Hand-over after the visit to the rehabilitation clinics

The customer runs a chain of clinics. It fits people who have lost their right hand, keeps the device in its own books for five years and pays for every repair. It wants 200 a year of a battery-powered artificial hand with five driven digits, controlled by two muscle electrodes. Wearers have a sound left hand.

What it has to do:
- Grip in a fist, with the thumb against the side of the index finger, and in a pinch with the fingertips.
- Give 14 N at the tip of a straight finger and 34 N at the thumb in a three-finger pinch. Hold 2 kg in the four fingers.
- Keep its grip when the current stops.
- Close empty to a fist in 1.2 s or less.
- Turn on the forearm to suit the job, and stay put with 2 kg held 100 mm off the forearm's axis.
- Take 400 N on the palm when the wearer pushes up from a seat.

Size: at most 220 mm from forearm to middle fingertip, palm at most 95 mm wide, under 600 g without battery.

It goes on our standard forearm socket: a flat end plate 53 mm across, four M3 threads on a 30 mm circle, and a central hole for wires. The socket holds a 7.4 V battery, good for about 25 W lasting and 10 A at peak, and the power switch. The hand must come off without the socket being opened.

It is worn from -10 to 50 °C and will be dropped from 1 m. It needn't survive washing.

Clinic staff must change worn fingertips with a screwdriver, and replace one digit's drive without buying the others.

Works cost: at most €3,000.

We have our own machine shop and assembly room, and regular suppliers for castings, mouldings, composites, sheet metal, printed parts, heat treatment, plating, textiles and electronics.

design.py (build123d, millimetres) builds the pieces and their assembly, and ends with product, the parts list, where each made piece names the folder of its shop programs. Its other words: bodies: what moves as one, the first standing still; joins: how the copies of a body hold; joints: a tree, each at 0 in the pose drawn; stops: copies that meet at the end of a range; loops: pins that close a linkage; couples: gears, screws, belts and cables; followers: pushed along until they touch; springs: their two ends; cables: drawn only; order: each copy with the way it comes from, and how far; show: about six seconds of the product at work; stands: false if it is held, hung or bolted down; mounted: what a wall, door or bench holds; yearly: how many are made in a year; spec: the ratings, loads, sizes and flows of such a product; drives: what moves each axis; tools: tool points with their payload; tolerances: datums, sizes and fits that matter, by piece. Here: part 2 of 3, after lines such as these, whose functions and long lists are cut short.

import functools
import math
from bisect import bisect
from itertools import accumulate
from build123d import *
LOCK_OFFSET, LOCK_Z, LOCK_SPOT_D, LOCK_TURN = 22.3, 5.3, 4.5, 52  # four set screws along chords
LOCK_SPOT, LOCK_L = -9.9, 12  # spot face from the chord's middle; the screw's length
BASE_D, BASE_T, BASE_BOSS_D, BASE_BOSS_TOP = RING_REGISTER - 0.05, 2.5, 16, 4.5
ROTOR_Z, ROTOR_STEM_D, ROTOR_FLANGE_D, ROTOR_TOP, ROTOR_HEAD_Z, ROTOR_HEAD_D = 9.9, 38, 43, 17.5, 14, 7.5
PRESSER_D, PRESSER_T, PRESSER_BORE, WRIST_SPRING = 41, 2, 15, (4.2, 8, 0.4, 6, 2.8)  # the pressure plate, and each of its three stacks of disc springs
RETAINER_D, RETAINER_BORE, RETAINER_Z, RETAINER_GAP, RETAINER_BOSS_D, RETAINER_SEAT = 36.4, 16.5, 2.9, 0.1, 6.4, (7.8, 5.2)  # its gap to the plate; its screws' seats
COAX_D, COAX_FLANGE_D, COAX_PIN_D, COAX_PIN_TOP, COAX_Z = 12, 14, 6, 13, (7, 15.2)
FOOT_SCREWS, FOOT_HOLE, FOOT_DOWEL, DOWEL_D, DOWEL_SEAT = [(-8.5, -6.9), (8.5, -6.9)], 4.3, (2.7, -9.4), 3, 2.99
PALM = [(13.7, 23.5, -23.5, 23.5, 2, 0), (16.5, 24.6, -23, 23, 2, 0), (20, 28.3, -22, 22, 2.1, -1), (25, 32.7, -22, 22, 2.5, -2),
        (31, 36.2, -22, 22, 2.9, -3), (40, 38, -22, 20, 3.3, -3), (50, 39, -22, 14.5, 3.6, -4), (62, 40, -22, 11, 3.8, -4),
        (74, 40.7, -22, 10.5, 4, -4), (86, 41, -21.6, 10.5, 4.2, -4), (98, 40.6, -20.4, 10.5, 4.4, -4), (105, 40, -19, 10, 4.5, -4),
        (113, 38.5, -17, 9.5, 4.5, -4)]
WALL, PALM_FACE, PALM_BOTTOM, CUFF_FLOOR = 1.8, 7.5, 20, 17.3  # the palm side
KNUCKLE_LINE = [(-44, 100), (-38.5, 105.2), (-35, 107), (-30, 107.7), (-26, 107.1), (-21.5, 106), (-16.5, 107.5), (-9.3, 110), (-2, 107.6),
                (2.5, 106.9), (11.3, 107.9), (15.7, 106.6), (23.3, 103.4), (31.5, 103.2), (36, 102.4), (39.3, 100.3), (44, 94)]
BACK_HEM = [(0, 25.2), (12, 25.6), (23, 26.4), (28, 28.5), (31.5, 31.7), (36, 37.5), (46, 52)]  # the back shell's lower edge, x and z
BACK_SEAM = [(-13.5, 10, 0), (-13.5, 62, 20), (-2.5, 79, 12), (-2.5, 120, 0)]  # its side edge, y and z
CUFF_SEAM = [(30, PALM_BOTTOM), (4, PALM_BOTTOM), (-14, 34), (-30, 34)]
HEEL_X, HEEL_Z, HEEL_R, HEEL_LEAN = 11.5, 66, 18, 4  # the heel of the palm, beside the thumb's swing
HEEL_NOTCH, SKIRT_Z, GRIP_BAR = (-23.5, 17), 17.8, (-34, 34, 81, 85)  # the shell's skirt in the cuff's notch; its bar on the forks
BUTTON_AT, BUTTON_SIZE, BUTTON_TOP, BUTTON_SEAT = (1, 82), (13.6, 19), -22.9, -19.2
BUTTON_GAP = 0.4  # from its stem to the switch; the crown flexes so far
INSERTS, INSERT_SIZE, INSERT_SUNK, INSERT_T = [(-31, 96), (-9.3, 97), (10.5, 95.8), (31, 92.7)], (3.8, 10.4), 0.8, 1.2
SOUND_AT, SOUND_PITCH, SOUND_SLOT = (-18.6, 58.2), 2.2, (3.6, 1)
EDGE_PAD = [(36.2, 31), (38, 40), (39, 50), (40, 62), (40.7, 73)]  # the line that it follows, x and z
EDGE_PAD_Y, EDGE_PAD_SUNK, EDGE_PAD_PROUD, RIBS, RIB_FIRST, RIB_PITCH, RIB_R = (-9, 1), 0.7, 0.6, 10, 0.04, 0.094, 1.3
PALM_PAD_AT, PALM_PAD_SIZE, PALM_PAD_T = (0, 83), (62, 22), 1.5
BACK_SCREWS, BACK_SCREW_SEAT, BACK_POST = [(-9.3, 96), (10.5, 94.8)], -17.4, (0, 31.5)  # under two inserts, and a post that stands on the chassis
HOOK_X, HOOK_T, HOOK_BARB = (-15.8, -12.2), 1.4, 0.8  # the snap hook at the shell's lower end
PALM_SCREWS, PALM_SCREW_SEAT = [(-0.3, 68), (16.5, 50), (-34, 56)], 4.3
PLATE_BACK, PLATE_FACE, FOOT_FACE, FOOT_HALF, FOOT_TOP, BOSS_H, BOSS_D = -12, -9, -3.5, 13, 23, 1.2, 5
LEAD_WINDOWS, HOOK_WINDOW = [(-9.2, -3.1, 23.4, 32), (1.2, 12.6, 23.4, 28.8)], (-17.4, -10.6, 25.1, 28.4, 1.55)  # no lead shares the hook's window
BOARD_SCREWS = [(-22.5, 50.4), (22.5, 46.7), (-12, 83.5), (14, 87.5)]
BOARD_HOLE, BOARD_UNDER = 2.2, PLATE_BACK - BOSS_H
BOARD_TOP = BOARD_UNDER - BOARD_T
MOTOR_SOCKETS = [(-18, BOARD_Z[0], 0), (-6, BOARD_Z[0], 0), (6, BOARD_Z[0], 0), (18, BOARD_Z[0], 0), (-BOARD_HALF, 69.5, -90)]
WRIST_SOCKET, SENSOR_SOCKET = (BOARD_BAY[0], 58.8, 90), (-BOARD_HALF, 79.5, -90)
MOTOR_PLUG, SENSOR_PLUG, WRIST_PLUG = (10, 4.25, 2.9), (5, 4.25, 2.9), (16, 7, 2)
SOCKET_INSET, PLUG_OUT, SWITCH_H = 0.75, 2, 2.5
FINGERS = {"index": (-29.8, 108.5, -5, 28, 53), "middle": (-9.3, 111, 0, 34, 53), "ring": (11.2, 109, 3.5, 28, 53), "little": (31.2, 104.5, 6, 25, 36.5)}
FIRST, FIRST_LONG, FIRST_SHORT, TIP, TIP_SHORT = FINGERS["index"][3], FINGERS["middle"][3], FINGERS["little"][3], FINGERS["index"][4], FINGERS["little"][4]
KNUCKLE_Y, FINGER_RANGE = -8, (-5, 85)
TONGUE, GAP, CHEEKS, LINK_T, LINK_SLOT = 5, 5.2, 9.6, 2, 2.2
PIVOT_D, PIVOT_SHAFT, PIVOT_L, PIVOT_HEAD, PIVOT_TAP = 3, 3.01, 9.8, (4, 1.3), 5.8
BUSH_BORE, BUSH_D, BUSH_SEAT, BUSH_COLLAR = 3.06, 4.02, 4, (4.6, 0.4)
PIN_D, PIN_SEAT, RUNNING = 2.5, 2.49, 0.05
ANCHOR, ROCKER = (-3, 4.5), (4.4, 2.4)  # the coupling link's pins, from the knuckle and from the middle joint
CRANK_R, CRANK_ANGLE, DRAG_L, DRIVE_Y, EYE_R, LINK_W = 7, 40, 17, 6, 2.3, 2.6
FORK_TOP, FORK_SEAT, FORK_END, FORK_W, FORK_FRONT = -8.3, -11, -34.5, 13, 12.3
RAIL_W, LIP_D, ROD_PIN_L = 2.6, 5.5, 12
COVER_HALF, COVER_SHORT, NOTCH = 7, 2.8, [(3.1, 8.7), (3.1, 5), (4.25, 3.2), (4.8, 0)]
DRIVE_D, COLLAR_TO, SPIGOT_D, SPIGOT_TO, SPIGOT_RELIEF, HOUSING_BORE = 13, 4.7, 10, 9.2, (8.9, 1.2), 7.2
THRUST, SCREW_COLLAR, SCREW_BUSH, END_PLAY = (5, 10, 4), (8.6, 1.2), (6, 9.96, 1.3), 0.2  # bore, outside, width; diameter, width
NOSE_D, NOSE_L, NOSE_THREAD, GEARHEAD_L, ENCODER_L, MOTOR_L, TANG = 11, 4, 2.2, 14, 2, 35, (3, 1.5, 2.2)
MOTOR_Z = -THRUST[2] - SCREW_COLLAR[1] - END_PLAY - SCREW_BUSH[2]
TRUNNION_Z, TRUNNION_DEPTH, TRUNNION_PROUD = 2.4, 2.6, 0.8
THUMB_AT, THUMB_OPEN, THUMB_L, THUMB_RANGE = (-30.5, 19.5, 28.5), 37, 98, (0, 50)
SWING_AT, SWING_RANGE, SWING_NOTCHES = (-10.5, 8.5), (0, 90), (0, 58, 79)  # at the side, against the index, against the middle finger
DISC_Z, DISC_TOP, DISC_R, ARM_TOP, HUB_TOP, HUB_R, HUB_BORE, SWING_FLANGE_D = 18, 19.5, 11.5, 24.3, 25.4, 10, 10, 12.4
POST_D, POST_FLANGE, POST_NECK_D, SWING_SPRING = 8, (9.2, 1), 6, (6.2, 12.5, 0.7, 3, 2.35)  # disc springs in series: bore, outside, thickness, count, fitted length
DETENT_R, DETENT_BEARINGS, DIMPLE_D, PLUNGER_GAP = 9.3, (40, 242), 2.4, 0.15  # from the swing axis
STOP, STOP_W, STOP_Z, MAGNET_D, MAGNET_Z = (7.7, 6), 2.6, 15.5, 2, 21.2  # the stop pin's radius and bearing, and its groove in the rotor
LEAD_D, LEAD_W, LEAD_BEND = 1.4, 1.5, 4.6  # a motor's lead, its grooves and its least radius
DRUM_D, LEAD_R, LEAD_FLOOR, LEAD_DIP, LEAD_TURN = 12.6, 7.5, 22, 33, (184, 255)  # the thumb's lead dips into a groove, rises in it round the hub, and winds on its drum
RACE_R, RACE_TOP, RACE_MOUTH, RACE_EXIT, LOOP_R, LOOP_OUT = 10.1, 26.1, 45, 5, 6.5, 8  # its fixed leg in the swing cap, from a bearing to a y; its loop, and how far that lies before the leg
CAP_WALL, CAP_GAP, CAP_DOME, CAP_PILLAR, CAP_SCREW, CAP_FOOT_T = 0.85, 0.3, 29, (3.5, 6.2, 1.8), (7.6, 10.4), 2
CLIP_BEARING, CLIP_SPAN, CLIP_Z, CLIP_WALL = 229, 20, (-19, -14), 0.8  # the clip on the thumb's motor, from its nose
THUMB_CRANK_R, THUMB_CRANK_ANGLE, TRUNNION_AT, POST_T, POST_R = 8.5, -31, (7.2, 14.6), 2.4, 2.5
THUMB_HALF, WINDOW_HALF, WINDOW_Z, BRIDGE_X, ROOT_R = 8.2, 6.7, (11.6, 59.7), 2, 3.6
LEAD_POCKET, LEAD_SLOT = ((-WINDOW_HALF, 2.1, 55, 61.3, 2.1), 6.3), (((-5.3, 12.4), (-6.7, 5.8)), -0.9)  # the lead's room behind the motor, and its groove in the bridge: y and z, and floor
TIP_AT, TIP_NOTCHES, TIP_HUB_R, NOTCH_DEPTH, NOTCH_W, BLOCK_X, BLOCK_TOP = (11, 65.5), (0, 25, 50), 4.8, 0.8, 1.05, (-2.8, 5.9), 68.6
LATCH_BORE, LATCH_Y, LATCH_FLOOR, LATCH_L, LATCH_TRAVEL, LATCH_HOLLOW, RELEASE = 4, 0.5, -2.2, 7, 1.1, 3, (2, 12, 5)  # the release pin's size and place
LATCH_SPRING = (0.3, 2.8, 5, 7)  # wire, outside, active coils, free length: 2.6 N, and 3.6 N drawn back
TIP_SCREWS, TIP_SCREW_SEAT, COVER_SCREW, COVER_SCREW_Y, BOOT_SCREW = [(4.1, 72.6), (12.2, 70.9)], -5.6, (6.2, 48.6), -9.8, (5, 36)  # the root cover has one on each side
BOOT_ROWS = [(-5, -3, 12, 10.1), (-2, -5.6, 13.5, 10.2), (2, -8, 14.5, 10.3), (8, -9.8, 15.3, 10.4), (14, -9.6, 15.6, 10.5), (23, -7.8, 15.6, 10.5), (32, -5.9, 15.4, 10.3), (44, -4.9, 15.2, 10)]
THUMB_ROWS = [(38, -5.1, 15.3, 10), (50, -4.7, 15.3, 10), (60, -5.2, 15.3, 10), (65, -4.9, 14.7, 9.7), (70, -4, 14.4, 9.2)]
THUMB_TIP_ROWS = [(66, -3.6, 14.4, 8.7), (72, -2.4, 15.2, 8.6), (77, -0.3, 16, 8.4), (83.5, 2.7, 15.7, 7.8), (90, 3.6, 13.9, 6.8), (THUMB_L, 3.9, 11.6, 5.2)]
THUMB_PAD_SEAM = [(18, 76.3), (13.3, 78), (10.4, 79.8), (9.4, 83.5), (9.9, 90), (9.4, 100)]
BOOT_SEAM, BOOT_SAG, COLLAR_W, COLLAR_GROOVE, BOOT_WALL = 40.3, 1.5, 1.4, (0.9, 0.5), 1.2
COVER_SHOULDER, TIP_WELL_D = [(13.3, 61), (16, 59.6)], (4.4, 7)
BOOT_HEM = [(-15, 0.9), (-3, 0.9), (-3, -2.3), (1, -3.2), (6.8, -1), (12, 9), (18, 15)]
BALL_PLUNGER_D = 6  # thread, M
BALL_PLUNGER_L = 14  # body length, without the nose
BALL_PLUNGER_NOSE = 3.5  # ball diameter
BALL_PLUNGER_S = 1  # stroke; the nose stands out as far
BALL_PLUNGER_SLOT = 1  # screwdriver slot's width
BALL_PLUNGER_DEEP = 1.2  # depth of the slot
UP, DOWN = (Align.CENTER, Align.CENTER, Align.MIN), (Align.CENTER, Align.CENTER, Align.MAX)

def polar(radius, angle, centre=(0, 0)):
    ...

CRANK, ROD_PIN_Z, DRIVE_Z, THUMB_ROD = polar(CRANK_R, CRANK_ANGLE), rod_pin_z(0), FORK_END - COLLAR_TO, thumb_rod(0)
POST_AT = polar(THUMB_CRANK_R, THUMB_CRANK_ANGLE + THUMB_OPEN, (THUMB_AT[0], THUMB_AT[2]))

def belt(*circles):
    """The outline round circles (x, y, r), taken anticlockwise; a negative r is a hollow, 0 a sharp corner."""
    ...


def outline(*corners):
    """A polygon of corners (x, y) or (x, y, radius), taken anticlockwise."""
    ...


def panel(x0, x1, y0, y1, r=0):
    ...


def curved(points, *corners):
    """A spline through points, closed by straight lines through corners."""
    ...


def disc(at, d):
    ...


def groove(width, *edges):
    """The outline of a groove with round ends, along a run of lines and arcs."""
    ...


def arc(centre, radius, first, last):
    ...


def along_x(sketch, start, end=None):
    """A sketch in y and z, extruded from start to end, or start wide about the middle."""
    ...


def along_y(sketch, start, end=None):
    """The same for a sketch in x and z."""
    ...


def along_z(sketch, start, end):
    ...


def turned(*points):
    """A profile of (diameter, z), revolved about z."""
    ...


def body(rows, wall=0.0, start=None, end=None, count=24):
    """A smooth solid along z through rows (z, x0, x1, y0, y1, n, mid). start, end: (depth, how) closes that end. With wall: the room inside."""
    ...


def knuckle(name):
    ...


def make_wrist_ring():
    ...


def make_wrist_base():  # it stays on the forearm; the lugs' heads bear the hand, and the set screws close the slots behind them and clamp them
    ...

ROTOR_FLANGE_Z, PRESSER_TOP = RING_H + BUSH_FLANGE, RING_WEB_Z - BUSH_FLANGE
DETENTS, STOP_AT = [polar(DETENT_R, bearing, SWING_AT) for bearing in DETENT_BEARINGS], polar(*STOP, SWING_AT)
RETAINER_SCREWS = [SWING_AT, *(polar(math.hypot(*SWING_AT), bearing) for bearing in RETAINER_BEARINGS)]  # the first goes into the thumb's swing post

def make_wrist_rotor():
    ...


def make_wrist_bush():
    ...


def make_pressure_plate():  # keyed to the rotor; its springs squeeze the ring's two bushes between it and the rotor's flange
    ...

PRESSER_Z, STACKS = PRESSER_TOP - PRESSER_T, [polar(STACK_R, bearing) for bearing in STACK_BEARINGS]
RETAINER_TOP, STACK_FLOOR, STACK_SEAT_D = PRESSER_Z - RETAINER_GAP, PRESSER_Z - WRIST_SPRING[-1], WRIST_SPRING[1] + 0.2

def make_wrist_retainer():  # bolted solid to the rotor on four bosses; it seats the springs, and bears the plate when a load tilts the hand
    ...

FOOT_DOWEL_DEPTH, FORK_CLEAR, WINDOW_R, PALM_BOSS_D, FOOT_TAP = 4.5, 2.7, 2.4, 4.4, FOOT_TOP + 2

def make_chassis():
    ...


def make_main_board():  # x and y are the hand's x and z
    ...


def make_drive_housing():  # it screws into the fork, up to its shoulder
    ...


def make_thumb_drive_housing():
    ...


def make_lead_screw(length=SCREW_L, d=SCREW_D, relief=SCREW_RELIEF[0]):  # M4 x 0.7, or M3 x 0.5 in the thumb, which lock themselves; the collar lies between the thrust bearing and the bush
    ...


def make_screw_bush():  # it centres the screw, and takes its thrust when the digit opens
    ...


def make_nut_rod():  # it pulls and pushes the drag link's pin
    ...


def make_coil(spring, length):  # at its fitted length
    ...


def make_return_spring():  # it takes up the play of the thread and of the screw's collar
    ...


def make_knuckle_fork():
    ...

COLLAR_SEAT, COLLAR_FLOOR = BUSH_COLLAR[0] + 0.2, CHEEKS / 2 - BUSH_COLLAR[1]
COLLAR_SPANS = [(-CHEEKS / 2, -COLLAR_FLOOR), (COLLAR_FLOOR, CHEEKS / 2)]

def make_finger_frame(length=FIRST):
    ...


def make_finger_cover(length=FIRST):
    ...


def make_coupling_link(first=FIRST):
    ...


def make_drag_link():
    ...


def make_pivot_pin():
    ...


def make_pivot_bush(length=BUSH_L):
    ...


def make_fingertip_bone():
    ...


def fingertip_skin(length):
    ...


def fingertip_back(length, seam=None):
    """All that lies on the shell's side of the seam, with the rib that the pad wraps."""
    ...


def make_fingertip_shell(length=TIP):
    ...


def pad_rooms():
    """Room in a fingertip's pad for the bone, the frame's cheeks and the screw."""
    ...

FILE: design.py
def make_fingertip_pad(length=TIP):
    with BuildPart() as pad:
        add(fingertip_skin(length))
        add(fingertip_back(length), mode=Mode.SUBTRACT)
        for room in pad_rooms():
            add(room, mode=Mode.SUBTRACT)
    return pad.part


# ---- Thumb
DIMPLES = [polar(DETENT_R, bearing + turn) for bearing in DETENT_BEARINGS for turn in SWING_NOTCHES]
DETENT_HOLES, DETENT_BORE = [(polar(*STOP), PIN_D + 0.02), *((at, DIMPLE_D) for at in DIMPLES)], HUB_BORE + 0.2
MAGNET_SEAT, MAGNET_Y, LUG_HALF, ARM_TAPER = MAGNET_D + 0.05, SWING_AT[1] - HUB_R + 1.1, 4.5, [(-28.3, DISC_TOP), (-35, ARM_TOP - 0.5)]
LEAD_PIVOT = polar(LEAD_R + LEAD_BEND, LEAD_TURN[0], SWING_AT)


def make_detent_plate():
    with BuildPart() as plate:
        with BuildSketch():
            Circle(DISC_R)
            add([disc(at, d) for at, d in (((0, 0), DETENT_BORE), *DETENT_HOLES)], mode=Mode.SUBTRACT)
        extrude(amount=DISC_TOP - DISC_Z)
    return plate.part


def lead_way():
    """The thumb's lead comes down into the straight, and is potted from there on."""
    bend = arc(LEAD_PIVOT, LEAD_BEND, 90, LEAD_TURN[0] - 180)
    return [Edge.make_line(bend @ 0 - Vector(7, 0), bend @ 0), bend, arc(SWING_AT, LEAD_R, *LEAD_TURN)]


def bracket_outlines():
    """Hub with arm in x and y; the thumb's lug and the rod's post in x and z."""
    (x, y, z), (post_x, post_z) = THUMB_AT, POST_AT
    return (belt((*SWING_AT, HUB_R), (post_x + 1, y + LUG_HALF - 2, 2), (x - ROOT_R + 2, y + LUG_HALF - 2, 2), (x - ROOT_R + 2, y - LUG_HALF + 2, 2), (*polar(HUB_R + 2.62, 183, SWING_AT), -2.6)),
            belt((x - ROOT_R + 0.4, ARM_TOP, 0), (x + ROOT_R - 0.4, ARM_TOP, 0), (x, z, ROOT_R - 0.4)),
            belt((post_x - POST_R, ARM_TOP, 0), (post_x + POST_R + 0.6, ARM_TOP, 0), (post_x, post_z, POST_R)))


def make_swing_bracket():
    (x, y, z), (arm, lug, post) = THUMB_AT, bracket_outlines()
    with BuildPart() as bracket:
        add([along_z(arm, DISC_TOP, ARM_TOP), along_z(disc(SWING_AT, DRUM_D), ARM_TOP, HUB_TOP)])
        add(along_y(outline(*ARM_TAPER, (ARM_TAPER[1][0], DISC_TOP)), y - 10, y + 10), mode=Mode.SUBTRACT)
        add([along_y(lug, y - TONGUE / 2, y + TONGUE / 2), along_y(post, y - POST_T / 2, y + POST_T / 2)])
        add([along_z(disc(SWING_AT, HUB_BORE), DISC_TOP, HUB_TOP), along_z(disc(STOP_AT, PIN_SEAT), DISC_TOP, HUB_TOP)], mode=Mode.SUBTRACT)
        add([along_y(disc((x, z), PIVOT_D), y - TONGUE, y + TONGUE), along_y(disc(POST_AT, PIN_SEAT), y - TONGUE, y + TONGUE)], mode=Mode.SUBTRACT)
        add(along_z(groove(LEAD_W, *lead_way()), LEAD_FLOOR, HUB_TOP), mode=Mode.SUBTRACT)
        add(along_y(disc((SWING_AT[0], MAGNET_Z), MAGNET_SEAT), SWING_AT[1] - DISC_R, MAGNET_Y), mode=Mode.SUBTRACT)
    return bracket.part


LOOP_AT, CAP_Z, CAP_TOP = polar(LOOP_OUT, RACE_MOUTH - 90, polar(RACE_R - LOOP_R, RACE_MOUTH, SWING_AT)), ARM_TOP + CAP_GAP, RACE_TOP + CAP_WALL
RACE_BORE, LOOP_ROOM, DOME_BORE = RACE_R - LEAD_W / 2 - CAP_WALL, LOOP_R + LEAD_W / 2, SWING_SPRING[1] + 2 * CAP_GAP


def cap_outline(grow=0.0):
    """Round the drum, the loop and the fixed leg."""
    wall = CAP_WALL + grow
    loop, leg = (*LOOP_AT, LOOP_ROOM + wall), RACE_R + LEAD_W / 2 + wall
    return belt((*SWING_AT, RACE_BORE + wall), loop) + belt((*SWING_AT, leg), (SWING_AT[0] - leg, RACE_EXIT - grow, 0), (SWING_AT[0] - leg / 2, RACE_EXIT - grow, 0), loop)


def cap_foot(grow=0.0):
    return belt((*CAP_PILLAR[:2], CAP_PILLAR[2] + grow), (*CAP_SCREW, 2.6 + grow))


def race_leg():
    bend = arc(SWING_AT, RACE_R, RACE_MOUTH, 180)
    return [bend, Edge.make_line(bend @ 1, (SWING_AT[0] - RACE_R, RACE_EXIT))]


def make_swing_cap():  # it shuts the lead's loop in, above the sensor, and its fixed leg is potted in it
    arm = bracket_outlines()[0].rotate(Axis((*SWING_AT, 0), (0, 0, -1)), SWING_RANGE[1])
    floor = (disc(LOOP_AT, 2 * (LOOP_ROOM + CAP_WALL)) - Face(arm.outer_wire().offset_2d(CAP_GAP))) & panel(LOOP_AT[0] - 3, 20, -20, CAP_SCREW[1])
    loop, floor_z = (*LOOP_AT, LOOP_ROOM), ARM_TOP - CAP_WALL
    with BuildPart() as cap:
        add([along_z(cap_outline(), CAP_Z, CAP_TOP), along_z(disc(SWING_AT, DOME_BORE + 2 * CAP_WALL), CAP_TOP, CAP_DOME), along_z(floor.face(), floor_z, CAP_Z)])
        add([along_z(cap_foot(), ROTOR_TOP, ROTOR_TOP + CAP_FOOT_T), along_z(disc(CAP_PILLAR, 2 * CAP_PILLAR[2]), ROTOR_TOP, floor_z)])
        for room in (belt((*SWING_AT, RACE_BORE), loop), belt((*polar(RACE_R + LEAD_W / 2 - 2, RACE_MOUTH, SWING_AT), 2), loop), groove(LEAD_W, *race_leg())):
            add(along_z(room, ARM_TOP, RACE_TOP), mode=Mode.SUBTRACT)
        for d, top in ((DOME_BORE, CAP_DOME - CAP_WALL), (8.2, CAP_DOME)):  # over the springs, and round their screw's head
            add(along_z(disc(SWING_AT, d), CAP_Z, top), mode=Mode.SUBTRACT)
        add(along_z(disc(CAP_SCREW, 2.3), ROTOR_TOP, floor_z), mode=Mode.SUBTRACT)
    return cap.part


CLIP_R = (DRIVE_D + LEAD_W) / 2


def make_lead_clip():  # bonded to the thumb's motor over its lead, which so rocks with the motor and doesn't bend at it
    saddle = groove(CLIP_WALL, arc((0, 0), (DRIVE_D + CLIP_WALL) / 2 + 0.03, -CLIP_SPAN, CLIP_SPAN))
    with BuildPart() as clip:
        with BuildSketch():
            add([saddle, disc((CLIP_R, 0), LEAD_W + 2 * CLIP_WALL)])
            add([disc((0, 0), DRIVE_D + 0.06), disc((CLIP_R, 0), LEAD_W), panel(0, CLIP_R, -LEAD_W / 2, LEAD_W / 2)], mode=Mode.SUBTRACT)
        extrude(amount=CLIP_Z[1] - CLIP_Z[0])
    return clip.part


SWING_BUSH_D = HUB_BORE + 0.03
SWING_BUSH_OUTSIDE = [(HUB_BORE - 0.6, HUB_TOP - 0.2), (SWING_BUSH_D, HUB_TOP - 0.6), (SWING_BUSH_D, DISC_Z), (SWING_FLANGE_D, DISC_Z), (SWING_FLANGE_D, ROTOR_TOP)]


def make_swing_bush():
    with BuildPart() as bush:
        add(turned((POST_D, HUB_TOP - 0.2), *SWING_BUSH_OUTSIDE, (POST_D, ROTOR_TOP)))
    return bush.part


POST_TOP, POST_SEAT_D, POST_JOURNAL_D = HUB_TOP + SWING_SPRING[-1], POST_D + 0.03, POST_D - 0.06
POST_OUTSIDE = [(POST_NECK_D - 0.4, POST_TOP), (POST_NECK_D, POST_TOP - 0.2), (POST_NECK_D, HUB_TOP - 0.3), (POST_D - 0.8, HUB_TOP - 0.3), (POST_JOURNAL_D, HUB_TOP - 0.7), (POST_JOURNAL_D, ROTOR_TOP - 0.2),
                (POST_SEAT_D, ROTOR_TOP - 0.6), (POST_SEAT_D, ROTOR_Z + POST_FLANGE[1]), (POST_FLANGE[0], ROTOR_Z + POST_FLANGE[1]), (POST_FLANGE[0], ROTOR_Z)]


def make_swing_post():  # pressed up through the rotor, and tapped through
    with BuildPart() as post:
        add(turned((4, POST_TOP), *POST_OUTSIDE, (4, ROTOR_Z)))
    return post.part


TRUNNION_L = THUMB_HALF + TRUNNION_PROUD - DRIVE_D / 2
TRUNNION_OUTSIDE = [(PIN_D - 0.4, -TRUNNION_DEPTH), (PIN_D + 0.015, 0.3 - TRUNNION_DEPTH), (PIN_D + 0.015, 0), (PIVOT_D, 0), (PIVOT_D, TRUNNION_L - 0.2), (PIVOT_D - 0.4, TRUNNION_L)]


def make_trunnion():  # pressed in up to its shoulder; its end stands out for pliers
    with BuildPart() as trunnion:
        add(turned((0, -TRUNNION_DEPTH), *TRUNNION_OUTSIDE, (0, TRUNNION_L)))
    return trunnion.part


def make_trunnion_bush():
    return make_pivot_bush(THUMB_HALF - WINDOW_HALF)


PLATES_Z, PLATES_CORNER = (6.8, 65.3), [(9.2, 61.5), (7, 65.3)]


def thumb_frame_outlines():
    """Side plates, root and end block, in x and z."""
    x0, (z0, z1) = BLOCK_X[0], PLATES_Z
    return (outline((-1.5, z0, 1), (2.5, z0, 2), (10.5, 10.8, 2), (10.5, 20, 10), (9.2, 32, 10), *PLATES_CORNER, (0.8, z1, 0), (0.8, 22, 10), (-1.5, 14, 5)),
            belt((0, 0, ROOT_R), (4.4, z0 + 2, 0), (-1.5, z0 + 1, 0)),
            belt((x0 + 1, WINDOW_Z[1] + 1, 1), (5, WINDOW_Z[1], 0), (9.2, WINDOW_Z[1] - 0.5, 0), (TIP_AT[0] - 0.3, TIP_AT[1], BLOCK_TOP - TIP_AT[1]), (x0 + 0.8, BLOCK_TOP - 0.8, 0.8)))


def thumb_frame_pockets():
    """Outline in y and z, and floor: over the bridge, the tip's slot, the drive's window, the root's slot."""
    return [(panel(-WINDOW_HALF, WINDOW_HALF, ROOT_R - 1.5, WINDOW_Z[0] + 4.5, 2.1), BRIDGE_X), (panel(-GAP / 2, GAP / 2, WINDOW_Z[1] - 3, BLOCK_TOP + 2.5, 2.1), BLOCK_X[1]),
            (panel(-WINDOW_HALF, WINDOW_HALF, *WINDOW_Z, 2.1), BLOCK_X[0] - 0.3), (panel(-GAP / 2, GAP / 2, -ROOT_R - 2.5, ROOT_R + 1.4, 2.1), -ROOT_R - 0.3)]


LATCH_X = LATCH_FLOOR + LATCH_TRAVEL
RELEASE_X = LATCH_X + RELEASE[2]


def release_slot(grow=0.0):
    """The release pin's way, in x and z; its ends are the latch's stops."""
    r, z = RELEASE[0] / 2 + grow, TIP_AT[1]
    return panel(RELEASE_X - LATCH_TRAVEL - r, RELEASE_X + r, z - r - 0.1, z + r + 0.1, r + 0.03)


def make_thumb_frame():
    plates, root, block = thumb_frame_outlines()
    with BuildPart() as frame:
        add([along_y(plates, 2 * THUMB_HALF), along_y(root, CHEEKS), along_y(block, CHEEKS)])
        for pocket, floor in thumb_frame_pockets():
            add(along_x(pocket, floor, 20), mode=Mode.SUBTRACT)
        add([along_y(disc(at, BUSH_SEAT), 20) for at in ((0, 0), TIP_AT, TRUNNION_AT)], mode=Mode.SUBTRACT)
        add([along_y(disc(at, COLLAR_SEAT), *span) for at in ((0, 0), TIP_AT) for span in COLLAR_SPANS], mode=Mode.SUBTRACT)
        add([along_y(disc(TRUNNION_AT, COLLAR_SEAT), side * (THUMB_HALF - BUSH_COLLAR[1]), side * THUMB_HALF) for side in (-1, 1)], mode=Mode.SUBTRACT)
        add([along_y(disc(COVER_SCREW, 1.6), -10, 0), along_y(disc(BOOT_SCREW, 1.6), 20), along_x(disc((LATCH_Y, TIP_AT[1]), LATCH_BORE), LATCH_FLOOR, BLOCK_X[1])], mode=Mode.SUBTRACT)
        add(along_y(release_slot(), LATCH_Y, THUMB_HALF), mode=Mode.SUBTRACT)
        add(along_x(panel(*LEAD_POCKET[0]), BLOCK_X[0], LEAD_POCKET[1]), mode=Mode.SUBTRACT)
        add(along_x(groove(LEAD_W, Edge.make_line(*LEAD_SLOT[0])), BLOCK_X[0], LEAD_SLOT[1]), mode=Mode.SUBTRACT)
    return frame.part


def thumb_body(rows, n, **more):
    return body([(z, outer, inner, -half, half, n, 0) for z, outer, inner, half in rows], **more)


def seam_side(z, way):
    """All on one side of the bowed seam between the thumb's covers."""
    return along_y(curved([(-7, z - 0.5), (5, z + BOOT_SAG), (17, z - 0.5)], (17, z + way * 60), (-20, z + way * 60), (-20, z - 0.5)), 40)


TIP_CLEAR = (-20, 35)  # bearings, from the tip's pivot, of the cover's end and of the shell's hem


def sunk_seat(at, side):
    """Room for a countersunk screw that holds a cover to the frame's side plate."""
    return Plane((at[0], -side * COVER_SCREW_Y, at[1]), z_dir=(0, side, 0)) * turned((0, 2), (3.1, 2), (3.1, 0.05), (1.8, -0.6), (1.8, -3), (0, -3))


def make_thumb_cover():
    x, z = TIP_AT
    with BuildPart() as cover:
        add(thumb_body(THUMB_ROWS, 3))
        add(thumb_body(THUMB_ROWS, 3, wall=1.3) & along_z(panel(-20, 20, -THUMB_HALF - 0.15, THUMB_HALF + 0.15), BOOT_SEAM - 1.5, z - 1.7), mode=Mode.SUBTRACT)
        add(along_y(outline((0.5, z - 6), *((px + 0.25, pz) for px, pz in PLATES_CORNER), (PLATES_CORNER[1][0] + 0.25, z + 5), (0.5, z + 5)), 2 * THUMB_HALF + 0.3), mode=Mode.SUBTRACT)
        add(along_y(release_slot(0.3), 0, 20), mode=Mode.SUBTRACT)
        add(seam_side(BOOT_SEAM, -1), mode=Mode.SUBTRACT)
        collar = seam_side(BOOT_SEAM + COLLAR_W + COLLAR_GROOVE[0], -1) - seam_side(BOOT_SEAM + COLLAR_W, -1)
        add(collar - thumb_body(THUMB_ROWS, 3, wall=COLLAR_GROOVE[1]), mode=Mode.SUBTRACT)  # the groove above its collar
        add(along_y(outline(*COVER_SHOULDER, (COVER_SHOULDER[1][0], z + 5), (x, z + 5), TIP_AT, (COVER_SHOULDER[0][0], z - 2.3)), 40), mode=Mode.SUBTRACT)  # the shoulder under the tip's pivot
        add(along_y(outline((-20, z), TIP_AT, polar(20, TIP_CLEAR[0], TIP_AT), (30, z + 20), (-20, z + 20)), 40) - along_y(disc(TIP_AT, 6.6), 50), mode=Mode.SUBTRACT)
        add(along_z(panel(BLOCK_X[0] - 0.5, 20, -CHEEKS / 2 - 0.2, CHEEKS / 2 + 0.2), WINDOW_Z[1] + 1.6, z + 10), mode=Mode.SUBTRACT)
        add(along_z(panel(x - 3, x + 2.95, -CHEEKS / 2 - 0.2, CHEEKS / 2 + 0.2), BOOT_SEAM - 2, z), mode=Mode.SUBTRACT)  # it slides on over the frame's eye
        add(along_y(disc(TIP_AT, PIVOT_HEAD[0] + 0.3), 40), mode=Mode.SUBTRACT)
        add(sunk_seat(COVER_SCREW, -1), mode=Mode.SUBTRACT)
    return cover.part


def boot_room():
    """The root cover's inside, with two flats that are screwed to the frame's side plates."""
    flats = along_x(outline((-14, -10), (14, -10), (14, 14), (THUMB_HALF, 30), (THUMB_HALF, 50), (-THUMB_HALF, 50), (-THUMB_HALF, 30), (-14, 14)), 60)
    return thumb_body(BOOT_ROWS, 3, wall=BOOT_WALL) & flats


def boot_length():
    return seam_side(BOOT_SEAM - 0.1, -1) - along_y(outline(*BOOT_HEM[::-1], (BOOT_HEM[0][0], -30), (BOOT_HEM[-1][0], -30)), 50)


def make_thumb_root_cover():
    with BuildPart() as boot:
        add(thumb_body(BOOT_ROWS, 3))
        add(boot_length(), mode=Mode.INTERSECT)
        add(boot_room(), mode=Mode.SUBTRACT)
        add(along_y(disc((0, 0), PIVOT_HEAD[0] + 0.4), 40), mode=Mode.SUBTRACT)
        add([sunk_seat(BOOT_SCREW, side) for side in (-1, 1)], mode=Mode.SUBTRACT)
    return boot.part


TOOTH_R, TOOTH_OUT = 0.6, 5.05  # the tooth that meets the frame when the tip is fully bent
TOOTH_AT = polar(TOOTH_OUT, 180 + TIP_NOTCHES[-1] + math.degrees(math.acos((TIP_AT[0] - BLOCK_X[1] - TOOTH_R) / TOOTH_OUT)), TIP_AT)


def tip_bone_outline():  # its hub and the reliefs beside it
    reliefs = [(*polar(TIP_HUB_R + r + 0.02, bearing, TIP_AT), -r) for bearing, r in ((157, 1.1), (243, 0.8))]
    return belt((*TIP_AT, 3), (*TIP_SCREWS[1], 2.1), (9.5, 75, 1), (3, 75, 1), (2, BLOCK_TOP, 0), (4.5, BLOCK_TOP, 0), reliefs[0], (*TIP_AT, TIP_HUB_R), reliefs[1], (*TOOTH_AT, TOOTH_R))


def tip_notches():
    """From outside the hub to the middle of each notch's round bottom."""
    return [[polar(r, 180 + turn, TIP_AT) for r in (TIP_HUB_R + 0.8, TIP_HUB_R - NOTCH_DEPTH)] for turn in TIP_NOTCHES]


def make_thumb_tip_bone():
    with BuildPart() as bone:
        add(along_y(tip_bone_outline(), TONGUE))
        add([along_y(belt(*((*at, NOTCH_W / 2) for at in notch)), TONGUE) for notch in tip_notches()], mode=Mode.SUBTRACT)
        add([along_y(disc(TIP_AT, PIVOT_D), TONGUE), *(along_y(disc(at, 2), TONGUE) for at in TIP_SCREWS)], mode=Mode.SUBTRACT)
    return bone.part


LATCH_D, LATCH_TOOTH, LATCH_TIP = LATCH_BORE - 0.08, NOTCH_W - 0.07, TIP_AT[0] - TIP_HUB_R + NOTCH_DEPTH - LATCH_X
LATCH_OUTSIDE = [(LATCH_D - 0.6, 0), (LATCH_D, 0.3), (LATCH_D, LATCH_TIP - 0.2), (LATCH_D - 0.4, LATCH_TIP)]
LATCH_SPRING_L = LATCH_TRAVEL + LATCH_HOLLOW


def make_thumb_latch():  # its square tooth locks the tip both ways; the other hand draws it back by the release pin
    with BuildPart() as latch:
        add(turned((0, LATCH_HOLLOW), (LATCH_HOLLOW, LATCH_HOLLOW), (LATCH_HOLLOW, 0), *LATCH_OUTSIDE, (0, LATCH_TIP)))
        with Locations(*[(side * (LATCH_D + LATCH_TOOTH) / 2, 0, LATCH_L) for side in (-1, 1)]):
            Box(LATCH_D, LATCH_D, LATCH_D, align=UP, mode=Mode.SUBTRACT)
        add(along_y(disc((0, RELEASE[2]), RELEASE[0] + 0.03), 2 * LATCH_D), mode=Mode.SUBTRACT)
    return latch.part


def make_latch_spring():
    return make_coil(LATCH_SPRING, LATCH_SPRING_L)


@functools.cache
def thumb_tip_skin():
    return thumb_body(THUMB_TIP_ROWS, 2.7, end=(3.2, "dome"), count=32)


def thumb_pad_side():
    """All on the pad's side of its seam, less the key that stands up from the shell."""
    return along_y(curved(THUMB_PAD_SEAM, (30, 100), (30, THUMB_PAD_SEAM[0][1])), 40) - along_x(panel(-2.5, 2.5, 81, 90, 2), 5, 12)


def make_thumb_tip_shell():
    hem = BLOCK_TOP + 0.1
    with BuildPart() as shell:
        add(thumb_tip_skin())
        add(thumb_pad_side(), mode=Mode.SUBTRACT)
        add(along_y(outline((-20, 50), (30, 50), polar(20, TIP_CLEAR[1], TIP_AT), TIP_AT, (TIP_AT[0], hem), (-20, hem)), 40), mode=Mode.SUBTRACT)
        add(along_y(disc(TIP_AT, 7.1), 40), mode=Mode.SUBTRACT)
        add(along_y(outline((1.8, 60), (20, 60), (20, 73.4), (13.2, 73.4), (10.6, 76.2), (1.8, 76.2)), TONGUE + 0.2), mode=Mode.SUBTRACT)
        well = turned((0, 0), (TIP_WELL_D[0], 0), (TIP_WELL_D[0], 1), (TIP_WELL_D[1], 4), (0, 4))
        for x, z in TIP_SCREWS:
            add([along_y(disc((x, z), 2.3), -12, TONGUE / 2 + 1), Plane((x, TIP_SCREW_SEAT, z), z_dir=(0, -1, 0)) * well], mode=Mode.SUBTRACT)
    return shell.part


def make_thumb_pad():
    with BuildPart() as pad:
        add(thumb_tip_skin())
        add(thumb_pad_side(), mode=Mode.INTERSECT)
    return pad.part


# ---- Palm
@functools.cache
def palm_skin(wall=0.0):
    return body([(z, -half, half, back, front, n, mid) for z, half, back, front, n, mid in PALM], wall, count=30)


def palm_limits(wall=0.0):
    """All under the knuckle line and behind the palm's face, with the heel that stands out of it."""
    under = along_y(curved([(x, z - wall) for x, z in KNUCKLE_LINE], (44, 0), (-44, 0)), -40, PALM_FACE - wall)
    heel = [Plane.XZ.offset(-y) * outline((HEEL_X + step, 0), (60, 0), (60, HEEL_Z - step), (HEEL_X + step, HEEL_Z - step, HEEL_R)).outer_wire()
            for y, step in ((PALM_FACE - wall, wall), (26, wall + HEEL_LEAN))]
    return under + Solid.make_loft(heel, ruled=True)


@functools.cache
def palm_wall():
    """The whole wall from the cuff's floor to the knuckles, before it is split into cuff and shells."""
    floor = along_z(panel(-50, 50, -40, 40), 0, CUFF_FLOOR)
    return (palm_skin() & (palm_limits() + floor)) - (palm_skin(WALL) & (palm_limits(WALL) - floor))


def back_side(gap=0.0):
    """All that belongs to the back shell, grown by the seam's gap."""
    hem = [(-x, z - gap) for x, z in BACK_HEM[:0:-1]] + [(x, z - gap) for x, z in BACK_HEM]
    side = outline((-40, BACK_SEAM[0][1]), *((y + gap, z, r) for y, z, r in BACK_SEAM), (-40, BACK_SEAM[-1][1]))
    return along_y(curved(hem, (hem[-1][0], 125), (hem[0][0], 125)), -35, 5) & along_x(side, 100)


def cuff_side(gap=0.0):
    return along_x(outline((-30, 0), (30, 0), *((y, z + gap) for y, z in CUFF_SEAM)), 100)


@functools.cache
def finger_openings():
    with BuildPart() as opening:
        add(along_x(outline((-7.9, -8.1, 7.7), (30, -8.1), (30, 20), (-7.9, 20)), 2 * COVER_HALF + 0.7))
        fillet([e for f in opening.faces().filter_by(Axis.X) for e in f.edges() if e.center().Y < 29 and e.center().Z < 19], 1.6)
    return [knuckle(name) * opening.part for name in FINGERS]


def on_back(x, z):
    """The plane that touches the back of the hand at x and z, with its y toward the fingers."""
    point, out = min(palm_skin().find_intersection_points(Axis((x, -40, z), (0, 1, 0))), key=lambda hit: hit[0].Y)
    out = out if out.Y < 0 else -out
    return Plane(point, x_dir=Vector(0, 0, 1).cross(out), z_dir=out)


def oval(grow, y):
    return Plane.XZ.offset(-y) * Pos(*BUTTON_AT) * Wire([Edge.make_ellipse(BUTTON_SIZE[0] / 2 + grow, BUTTON_SIZE[1] / 2 + grow)])

def insert_outline(grow=0.0):
    w, h = INSERT_SIZE
    return belt((0, (w - h) / 2, w / 2 + grow), (0, (h - w) / 2, w / 2 + grow))


def hook_outline():
    """It reaches through its window, and catches on the chassis' face; in y and z."""
    top, catch = HOOK_WINDOW[3], PLATE_FACE + 0.1
    return outline((-20.6, top - HOOK_T), (catch + 2.6, top - HOOK_T), (catch + 2.6, top - 0.4), (catch + 0.4, top + HOOK_BARB), (catch, top + HOOK_BARB), (catch, top), (-20.6, top))


def make_back_shell():
    with BuildPart() as shell:
        add(palm_wall() & back_side())
        add(Solid.make_loft([oval(5.6, -20.3), oval(1, BUTTON_TOP + 0.4)], ruled=True))  # the raised rim round the button
        add(Solid.make_loft([oval(2.6, BUTTON_SEAT), oval(2.6, -20.8)], ruled=True))
        add([along_y(disc(at, 4.8), -19.6, PLATE_BACK) for at in BACK_SCREWS] + [along_y(disc(BACK_POST, 4), -21, BOARD_UNDER)])
        add(along_x(hook_outline(), *HOOK_X))
        add(Solid.make_loft([oval(0.2, -18), oval(0.2, -25)], ruled=True), mode=Mode.SUBTRACT)
        add([on_back(*at) * along_z(insert_outline(0.1), -INSERT_SUNK, 2) for at in INSERTS], mode=Mode.SUBTRACT)
        for at in BACK_SCREWS:
            add([along_y(disc(at, 1.9), -25, PLATE_BACK), along_y(disc(at, 3.4), -25, BACK_SCREW_SEAT)], mode=Mode.SUBTRACT)
        with BuildSketch(Plane.XZ.offset(17)):
            with Locations(SOUND_AT), GridLocations(0, SOUND_PITCH, 1, 3):
                SlotOverall(*SOUND_SLOT)
        extrude(amount=8, mode=Mode.SUBTRACT)
        add(finger_openings(), mode=Mode.SUBTRACT)
    return shell.part


def edge_band(inner, outer, longer=0.0):
    """A band along the palm's edge, in x and z."""
    line = [(x, z + longer * ((k == len(EDGE_PAD) - 1) - (k == 0))) for k, (x, z) in enumerate(EDGE_PAD)]
    sides = [Edge.make_spline([Vector(x + step, z) for x, z in line]) for step in (inner, outer)]
    return Face(Wire([*sides, *(Edge.make_line(sides[0] @ t, sides[1] @ t) for t in (0, 1))]))


def heel_notch(shrink=0.0, bottom=CUFF_FLOOR):
    return along_z(panel(HEEL_NOTCH[0] + shrink, HEEL_NOTCH[1] - shrink, shrink, 30), bottom, PALM_BOTTOM + 5)


def swing_rooms():
    """Room for the detent plate, and for the swing cap with its foot, its dome and the screw in it."""
    plans = [(disc(SWING_AT, 2 * DISC_R + 0.8), DISC_TOP), (cap_foot(CAP_GAP), ROTOR_TOP + CAP_FOOT_T), (cap_outline(CAP_GAP), CAP_TOP),
             (disc(SWING_AT, DOME_BORE + 2 * (CAP_WALL + CAP_GAP)), CAP_DOME), (disc(SWING_AT, 8.2), POST_TOP + 2.3)]
    return [along_z(plan, 0, top + CAP_GAP) for plan, top in plans]


def make_palm_shell():  # its palm side
    with BuildPart() as shell:
        add(palm_wall() - back_side(0.15) - (cuff_side() - heel_notch(0.15, SKIRT_Z)))
        for at in PALM_SCREWS:
            add(along_y(disc(at, PALM_BOSS_D), FOOT_FACE, PALM_SCREW_SEAT))
            add(along_y(disc(at, 6.6), PALM_SCREW_SEAT - 1.4, 20) & palm_skin(WALL / 2) & palm_limits(WALL / 2))
            add([along_y(disc(at, 2.3), FOOT_FACE, 30), along_y(disc(at, 4.3), PALM_SCREW_SEAT, 30)], mode=Mode.SUBTRACT)
        add(along_y(panel(*GRIP_BAR), KNUCKLE_Y + FORK_FRONT, PALM_FACE - WALL / 2))
        for room in swing_rooms():
            add(room, mode=Mode.SUBTRACT)
        add(along_y(edge_band(-EDGE_PAD_SUNK, 3, 0.15), EDGE_PAD_Y[0] - 0.1, EDGE_PAD_Y[1] + 0.1), mode=Mode.SUBTRACT)
        add(finger_openings(), mode=Mode.SUBTRACT)
    return shell.part


def make_cuff():
    with BuildPart() as cuff:
        add((palm_wall() & cuff_side()) - back_side(0.1))
        add(along_z(disc((0, 0), ROTOR_FLANGE_D - 0.6), 0, CUFF_FLOOR), mode=Mode.SUBTRACT)  # stretched over the rotor's flange
        add(heel_notch(), mode=Mode.SUBTRACT)
    return cuff.part


def make_button():
    with BuildPart() as button:
        add(Solid.make_loft([oval(0, BUTTON_SEAT), oval(0, BUTTON_TOP)], ruled=True))
        fillet(button.edges().group_by(Axis.Y)[0], 0.8)
        # flange, hollow and the stem that reaches the switch
        add(Solid.make_loft([oval(2, BUTTON_SEAT + 0.8), oval(2, BUTTON_SEAT)], ruled=True))
        add(Solid.make_loft([oval(-1, BUTTON_SEAT + 0.8), oval(-1.3, BUTTON_TOP + 1.6)], ruled=True), mode=Mode.SUBTRACT)
        add(along_y(disc(BUTTON_AT, 4), BUTTON_TOP + 1, BOARD_TOP - SWITCH_H - BUTTON_GAP))
    return button.part


def make_knuckle_insert():
    with BuildPart() as insert:
        add(along_z(insert_outline(), 0, INSERT_T))
    return insert.part


def make_edge_pad():
    crest = Edge.make_spline([Vector(x + EDGE_PAD_PROUD, z) for x, z in EDGE_PAD])
    y0, y1 = EDGE_PAD_Y
    with BuildPart() as pad:
        add(along_y(edge_band(-EDGE_PAD_SUNK, EDGE_PAD_PROUD), y0, y1))
        with BuildPart(mode=Mode.PRIVATE) as rib:
            add(along_y(disc((0, 0), 2 * RIB_R), y0 + 0.3, y1 - 0.3))
            fillet(rib.edges().filter_by(GeomType.CIRCLE), RIB_R - 0.3)
        with Locations(*[(p.X + 0.15, 0, p.Y) for p in (crest @ (RIB_FIRST + k * RIB_PITCH) for k in range(RIBS))]):
            add(rib.part)
    return pad.part


PAD_GRIPS = [(5 * k, y) for k in range(-5, 6) for y in (-5, 5)]
PAD_GRIP = (6.5, 2)


def make_palm_pad():
    with BuildPart() as pad:
        with BuildSketch():
            RectangleRounded(*PALM_PAD_SIZE, 5)
            with Locations(*PAD_GRIPS):
                SlotOverall(*PAD_GRIP, rotation=90, mode=Mode.SUBTRACT)
        extrude(amount=PALM_PAD_T)
    return pad.part


# ---- Bought parts
def make_screw(d, length, head, high, crown=0.2, socket=None):
    """A screw with a round head; its origin is under the head."""
    with BuildPart() as screw:
        add(turned((0, -length), (0.76 * d, -length), (d, 0.12 * d - length), (d, 0), (head, 0), (head, high - crown), (head - 2 * crown, high), (0, high)))
        with BuildSketch(Plane.XY.offset(high)):
            if socket:
                RegularPolygon(socket / 2, 6, major_radius=False)
            else:
                Rectangle(d, d / 4)
                Rectangle(d / 4, d)
        extrude(amount=-0.55 * high, mode=Mode.SUBTRACT)
    return screw.part


def make_set_screw():
    with BuildPart() as screw:
        add(turned((0, -LOCK_L), (3, -LOCK_L), (4, 0.5 - LOCK_L), (4, 0), (0, 0)))
        with BuildSketch():
            RegularPolygon(1, 6, major_radius=False)
        extrude(amount=-2.5, mode=Mode.SUBTRACT)
    return screw.part


def make_sunk_screw():
    with BuildPart() as screw:
        add(turned((0, -3), (1.6, -3), (1.6, -0.7), (3, 0), (0, 0)))
        with BuildSketch():
            Rectangle(1.6, 0.4)
            Rectangle(0.4, 1.6)
        extrude(amount=-0.5, mode=Mode.SUBTRACT)
    return screw.part


def make_dowel(d, length):
    with BuildPart() as dowel:
        Cylinder(d / 2, length, align=UP)
        chamfer(dowel.edges().filter_by(GeomType.CIRCLE), d / 10)
    return dowel.part


def make_round(*profile):
    with BuildPart() as part:
        add(turned(*profile))
    return part.part


def make_sleeve(bore, outside, z0, z1):
    return make_round((bore, z0), (outside, z0), (outside, z1), (bore, z1))


def make_gearmotor():
    """Threaded nose, gearhead, motor and encoder cap; the origin is the nose's face."""
    gears, cap, thread = -GEARHEAD_L, ENCODER_L - MOTOR_L, NOSE_THREAD - NOSE_L
    seams = [p for z in (gears, cap) for p in ((DRIVE_D, z + 0.2), (DRIVE_D - 0.4, z), (DRIVE_D, z - 0.2))]
    return make_round((0, -NOSE_L), (TANG[0] + 0.1, -NOSE_L), (TANG[0] + 0.1, -0.4), (8, -0.4), (8, 0), (9.9, 0), (9.9, thread), (NOSE_D, thread), (NOSE_D, -NOSE_L),
                      (DRIVE_D, -NOSE_L), *seams, (DRIVE_D, 0.5 - MOTOR_L), (DRIVE_D - 1, -MOTOR_L), (0, -MOTOR_L))


def make_gearmotor_shaft():
    with BuildPart() as shaft:
        Cylinder(TANG[0] / 2, NOSE_L - 0.05, align=DOWN)
        Cylinder(TANG[0] / 2, TANG[2], align=UP)
        with Locations(*[(side * (TANG[0] + TANG[1]) / 2, 0, 0) for side in (-1, 1)]):
            Box(TANG[0], TANG[0], TANG[2], align=UP, mode=Mode.SUBTRACT)
    return shaft.part


def make_disc_springs(bore, outside, thick, count, length):
    """A stack in series; the first disc stands on its outer edge."""
    pitch, outer, inner = length / count, [], []
    for k in range(count):
        low, high = k * pitch, (k + 1) * pitch
        outer += [(outside, high - thick), (outside, high)] if k % 2 else [(outside, low + thick), (bore + 0.3, high)]
        inner += [(bore, low + thick), (outside - 0.3, high)] if k % 2 else [(bore, high - thick), (bore, high)]
    return make_round((outside - 0.3, 0), (outside, 0), *outer, *inner[::-1])


def make_ball_plunger_body():
    r = BALL_PLUNGER_NOSE / 2
    lip = 0.12 * r
    mouth = math.sqrt(r * r - max(0, r - BALL_PLUNGER_S - lip) ** 2) + 0.02
    with BuildPart() as body:
        with Locations((0, 0, -BALL_PLUNGER_L / 2)):
            Cylinder(BALL_PLUNGER_D / 2, BALL_PLUNGER_L)
        chamfer(body.edges().filter_by(GeomType.CIRCLE), 0.08 * BALL_PLUNGER_D)
        with Locations((0, 0, -lip / 2)):
            Cylinder(mouth, lip, mode=Mode.SUBTRACT)  # rolled in, keeps the ball
        with Locations((0, 0, -lip - 0.3 * BALL_PLUNGER_L)):
            Cylinder(r + 0.05, 0.6 * BALL_PLUNGER_L, mode=Mode.SUBTRACT)  # room for the spring
        with Locations((0, 0, BALL_PLUNGER_DEEP / 2 - BALL_PLUNGER_L)):
            Box(2 * BALL_PLUNGER_D, BALL_PLUNGER_SLOT, BALL_PLUNGER_DEEP, mode=Mode.SUBTRACT)
    return body.part


def make_ball_plunger_ball():
    with BuildPart() as ball:
        with Locations((0, 0, BALL_PLUNGER_S - BALL_PLUNGER_NOSE / 2)):
            Sphere(BALL_PLUNGER_NOSE / 2)
    return ball.part


def make_coaxial_plug():
    top = BASE_BOSS_TOP + 0.8
    return make_round((0, 0.3), (COAX_D, 0.3), (COAX_D, BASE_BOSS_TOP), (COAX_FLANGE_D, BASE_BOSS_TOP), (COAX_FLANGE_D, top), (COAX_PIN_D, top), (COAX_PIN_D, COAX_PIN_TOP - 1), (COAX_PIN_D - 2, COAX_PIN_TOP), (0, COAX_PIN_TOP))


def make_coaxial_socket():
    (low, top), bore = COAX_Z, COAX_PIN_D + 0.3
    return make_round((bore + 1.4, low), (COAX_FLANGE_D, low), (COAX_FLANGE_D, ROTOR_Z), (COAX_D, ROTOR_Z), (COAX_D, top), (0, top), (0, COAX_PIN_TOP + 0.7), (bore, COAX_PIN_TOP + 0.7), (bore, low + 0.7))


def make_socket(width, depth, high):
    """A side-entry socket; the origin is under the middle of its mouth."""
    with BuildPart() as socket:
        add(along_z(panel(-width / 2, width / 2, 0, depth), 0, high))
        add(along_z(panel(0.7 - width / 2, width / 2 - 0.7, 0, depth - 1.25), 0.4, high - 0.6), mode=Mode.SUBTRACT)
    return socket.part


def make_plug(width, depth, high):
    with BuildPart() as plug:
        add(along_z(panel(0.68 - width / 2, width / 2 - 0.68, 0, depth - 1.25), 0.4, high - 0.6))
        add(along_z(panel(-width / 2, width / 2, -PLUG_OUT, 0), 0.1, high - 0.1))
    return plug.part


def make_switch():
    with BuildPart() as switch:
        Box(4.2, 3.2, 1.3, align=UP)
        Cylinder(1.2, SWITCH_H, align=UP)
    return switch.part


def make_hall_switch():
    with BuildPart() as sensor:
        Box(4, 3, 1.5, align=UP)
    return sensor.part


# ---- Places
def facing(at, way):
    """The place whose z points along way."""
    return Plane(at, z_dir=way).location


def link_place(start, end):
    return Plane((-LINK_T / 2, *start), x_dir=(0, end[0] - start[0], end[1] - start[1]), z_dir=(1, 0, 0)).location


def socket_place(x, z, turn):
    return Plane.XZ.offset(-BOARD_TOP).location * Location((x, z, 0), turn) * Pos(0, SOCKET_INSET, 0)


def spot(place, x=0, y=0, z=0):
    return [round(v, 4) for v in (place * Location((x, y, z))).position]


def way(place, x, y, z):
    return [round(v, 6) for v in (place * Location((x, y, z))).position - place.position]


KNUCKLES = [knuckle(name) for name in FINGERS]
FIRSTS = [finger[3] for finger in FINGERS.values()]
MIDDLES = [place * Pos(0, 0, first) for place, first in zip(KNUCKLES, FIRSTS)]
THUMB = Location(THUMB_AT, (0, -THUMB_OPEN, 0))
THUMB_DRIVE = THUMB * Plane((TRUNNION_AT[0], 0, TRUNNION_AT[1]), x_dir=(0, 1, 0), z_dir=THUMB_ROD).location * Pos(0, 0, -TRUNNION_Z)
DRIVES = [place * Pos(0, DRIVE_Y, DRIVE_Z) for place in KNUCKLES] + [THUMB_DRIVE]
RODS = [place * Pos(0, DRIVE_Y, ROD_PIN_Z) for place in KNUCKLES] + [THUMB_DRIVE * Pos(0, 0, TRUNNION_Z + THUMB_ROD.length)]
COUPLINGS = [place * link_place(ANCHOR, (ROCKER[0], first + ROCKER[1])) for place, first in zip(KNUCKLES, FIRSTS)]
PIVOTS = [place * facing((0, 0, 0), (1, 0, 0)) for place in KNUCKLES + MIDDLES] + [THUMB * facing((x, 0, z), (0, side, 0)) for (x, z), side in (((0, 0), 1), (TIP_AT, -1))]
RING = Rot(0, 0, LOCK_TURN)
LOCKS = [RING * Rot(0, 0, 90 * k) * facing((LOCK_SPOT, -LOCK_OFFSET, LOCK_Z), (-1, 0, 0)) for k in range(4)]
PLUNGERS = [Pos(*at, DISC_Z - PLUNGER_GAP) for at in DETENTS]
BALL_IN = BALL_PLUNGER_S - BALL_PLUNGER_NOSE / 2 - PLUNGER_GAP + math.sqrt(BALL_PLUNGER_NOSE**2 - DIMPLE_D**2) / 2  # where it sits in a dimple
LATCH = THUMB * Plane((LATCH_X, LATCH_Y, TIP_AT[1]), x_dir=(0, 0, 1), z_dir=(1, 0, 0)).location
TRUNNIONS = [THUMB * facing((TRUNNION_AT[0], 0, TRUNNION_AT[1]), (0, side, 0)) for side in (-1, 1)]
COVER_SCREWS = [THUMB * facing((x, -side * COVER_SCREW_Y, z), (0, side, 0)) for (x, z), side in ((COVER_SCREW, -1), (BOOT_SCREW, -1), (BOOT_SCREW, 1))]
SOCKETS = [socket_place(*at) for at in (*MOTOR_SOCKETS, WRIST_SOCKET, SENSOR_SOCKET)]
INSERT_PLACES = [on_back(*at).location * Pos(0, 0, -INSERT_SUNK) for at in INSERTS]
SENSOR = Plane((SWING_AT[0], FOOT_FACE, MAGNET_Z + 0.5), x_dir=(0, 0, 1), z_dir=(0, 1, 0)).location
CLIP = THUMB_DRIVE * Pos(0, 0, MOTOR_Z) * Rot(0, 0, CLIP_BEARING)
BACKWARD, FORWARD = (0, -1, 0), (0, 1, 0)

if __name__ == "__main__":
    fork, frame, cover, coupling, drag, bone = make_knuckle_fork(), make_finger_frame(), make_finger_cover(), make_coupling_link(), make_drag_link(), make_fingertip_bone()
    tip_shell, tip_pad, pivot, bush, insert = make_fingertip_shell(), make_fingertip_pad(), make_pivot_pin(), make_pivot_bush(), make_knuckle_insert()
    housing, lead_screw, rod, motor, motor_shaft = make_drive_housing(), make_lead_screw(), make_nut_rod(), make_gearmotor(), make_gearmotor_shaft()
    thrust_seat = make_sleeve(THRUST[0] + 0.2, THRUST[1], -1.2, 0)
    thrust_race = make_round((THRUST[0], -4), (9.8, -4), (9.8, -2.8), (8.3, -2.8), (8.3, -2.3), (9.6, -2.3), (9.6, -1.7), (8.3, -1.7), (8.3, -1.2), (6.7, -1.2), (6.7, -2.8), (THRUST[0], -2.8))
    screw_bush, return_spring, wrist_bush, trunnion, trunnion_bush = make_screw_bush(), make_return_spring(), make_wrist_bush(), make_trunnion(), make_trunnion_bush()
    short_screw, tip_screw, palm_screw = (make_screw(2, length, 4, 1.6, 0.8) for length in (5, 8, 12))
    fork_screw, foot_screw, back_screw = make_screw(2.5, 6, 4.7, 1.4, 1.1, 1.5), make_screw(4, 10, 7, 4, 0.4, 3), make_screw(1.6, 8, 3.2, 1.3, 0.6)
    swing_screw, wrist_screw = (make_screw(4, length, 7.6, 2.2, 1.8, 2.5) for length in (8, 12))
    lock_screw, sunk_screw, wrist_spring = make_set_screw(), make_sunk_screw(), make_disc_springs(*WRIST_SPRING)
    short_pin, pin, long_pin, rod_pin = (make_dowel(PIN_D, length) for length in (5, 8, 10, ROD_PIN_L))
    plunger, ball = make_ball_plunger_body(), make_ball_plunger_ball()
    socket, plug = make_socket(*MOTOR_PLUG), make_plug(*MOTOR_PLUG)
    assembly = Compound(children=[
        RING * make_wrist_ring(),  # Wrist ring-1
        RING * make_wrist_base(),  # Wrist base-1
        *[place * lock_screw for place in LOCKS],  # Ring set screw
        *[RING * facing((0, 0, z), (0, 0, side)) * wrist_bush for z, side in ((ROTOR_FLANGE_Z, -1), (PRESSER_TOP, 1))],  # Wrist bush
        Pos(0, 0, PRESSER_Z) * make_pressure_plate(),  # Pressure plate-1
        Pos(0, 0, 0) * make_wrist_retainer(),  # Wrist retainer-1
        *[Pos(*at, STACK_FLOOR) * wrist_spring for at in STACKS],  # Wrist spring
        *[facing((*at, RETAINER_SEAT[1]), (0, 0, -1)) * wrist_screw for at in RETAINER_SCREWS],  # Wrist screw, thread lock
        Pos(0, 0, 0) * make_coaxial_plug(),  # Coaxial plug-1
        Pos(0, 0, 0) * make_coaxial_socket(),  # Coaxial socket-1
        Pos(0, 0, 0) * make_wrist_rotor(),  # Wrist rotor-1
        *[facing((*at, ROTOR_HEAD_Z), (0, 0, -1)) * foot_screw for at in FOOT_SCREWS],  # Chassis screw
        Pos(*FOOT_DOWEL, PRESSER_Z) * make_dowel(DOWEL_D, 14),  # Chassis dowel-1
        Pos(0, 0, 0) * make_chassis(),  # Chassis-1
        Pos(0, 0, 0) * make_cuff(),  # Cuff-1
        Pos(0, 0, 0) * make_back_shell(),  # Back shell-1
        Pos(0, 0, 0) * make_palm_shell(),  # Palm shell-1
        Pos(0, 0, 0) * make_button(),  # Button-1
        Pos(0, 0, 0) * make_edge_pad(),  # Edge pad-1
        Plane.XZ.offset(-PALM_FACE - PALM_PAD_T).location * Pos(*PALM_PAD_AT) * make_palm_pad(),  # Palm pad-1
        *[place * insert for place in INSERT_PLACES],  # Knuckle insert
        *[facing((x, BACK_SCREW_SEAT, z), BACKWARD) * back_screw for x, z in BACK_SCREWS],  # Back shell screw
        *[facing((x, PALM_SCREW_SEAT, z), FORWARD) * palm_screw for x, z in PALM_SCREWS],  # Palm shell screw
        Plane.XZ.offset(-BOARD_UNDER).location * make_main_board(),  # Main board-1
        *[facing((x, BOARD_TOP, z), BACKWARD) * short_screw for x, z in BOARD_SCREWS],  # Board screw
        Plane.XZ.offset(-BOARD_TOP).location * Pos(*BUTTON_AT) * make_switch(),  # Mode switch-1
        *[place * socket for place in SOCKETS[:5]],  # Motor socket
        *[place * plug for place in SOCKETS[:5]],  # Motor plug
        SOCKETS[5] * make_socket(*WRIST_PLUG),  # Wrist socket-1
        SOCKETS[5] * make_plug(*WRIST_PLUG),  # Wrist plug-1
        SOCKETS[6] * make_socket(*SENSOR_PLUG),  # Sensor socket-1
        SOCKETS[6] * make_plug(*SENSOR_PLUG),  # Sensor plug-1
        *[place * housing for place in DRIVES[:4]],  # Drive housing
        THUMB_DRIVE * make_thumb_drive_housing(),  # Thumb drive housing-1
        *[place * thrust_seat for place in DRIVES],  # Thrust bearing seat
        *[place * thrust_race for place in DRIVES],  # Thrust bearing race
        *[place * Pos(0, 0, MOTOR_Z + END_PLAY / 2) * screw_bush for place in DRIVES],  # Screw bush
        *[place * lead_screw for place in DRIVES[:4]],  # Lead screw
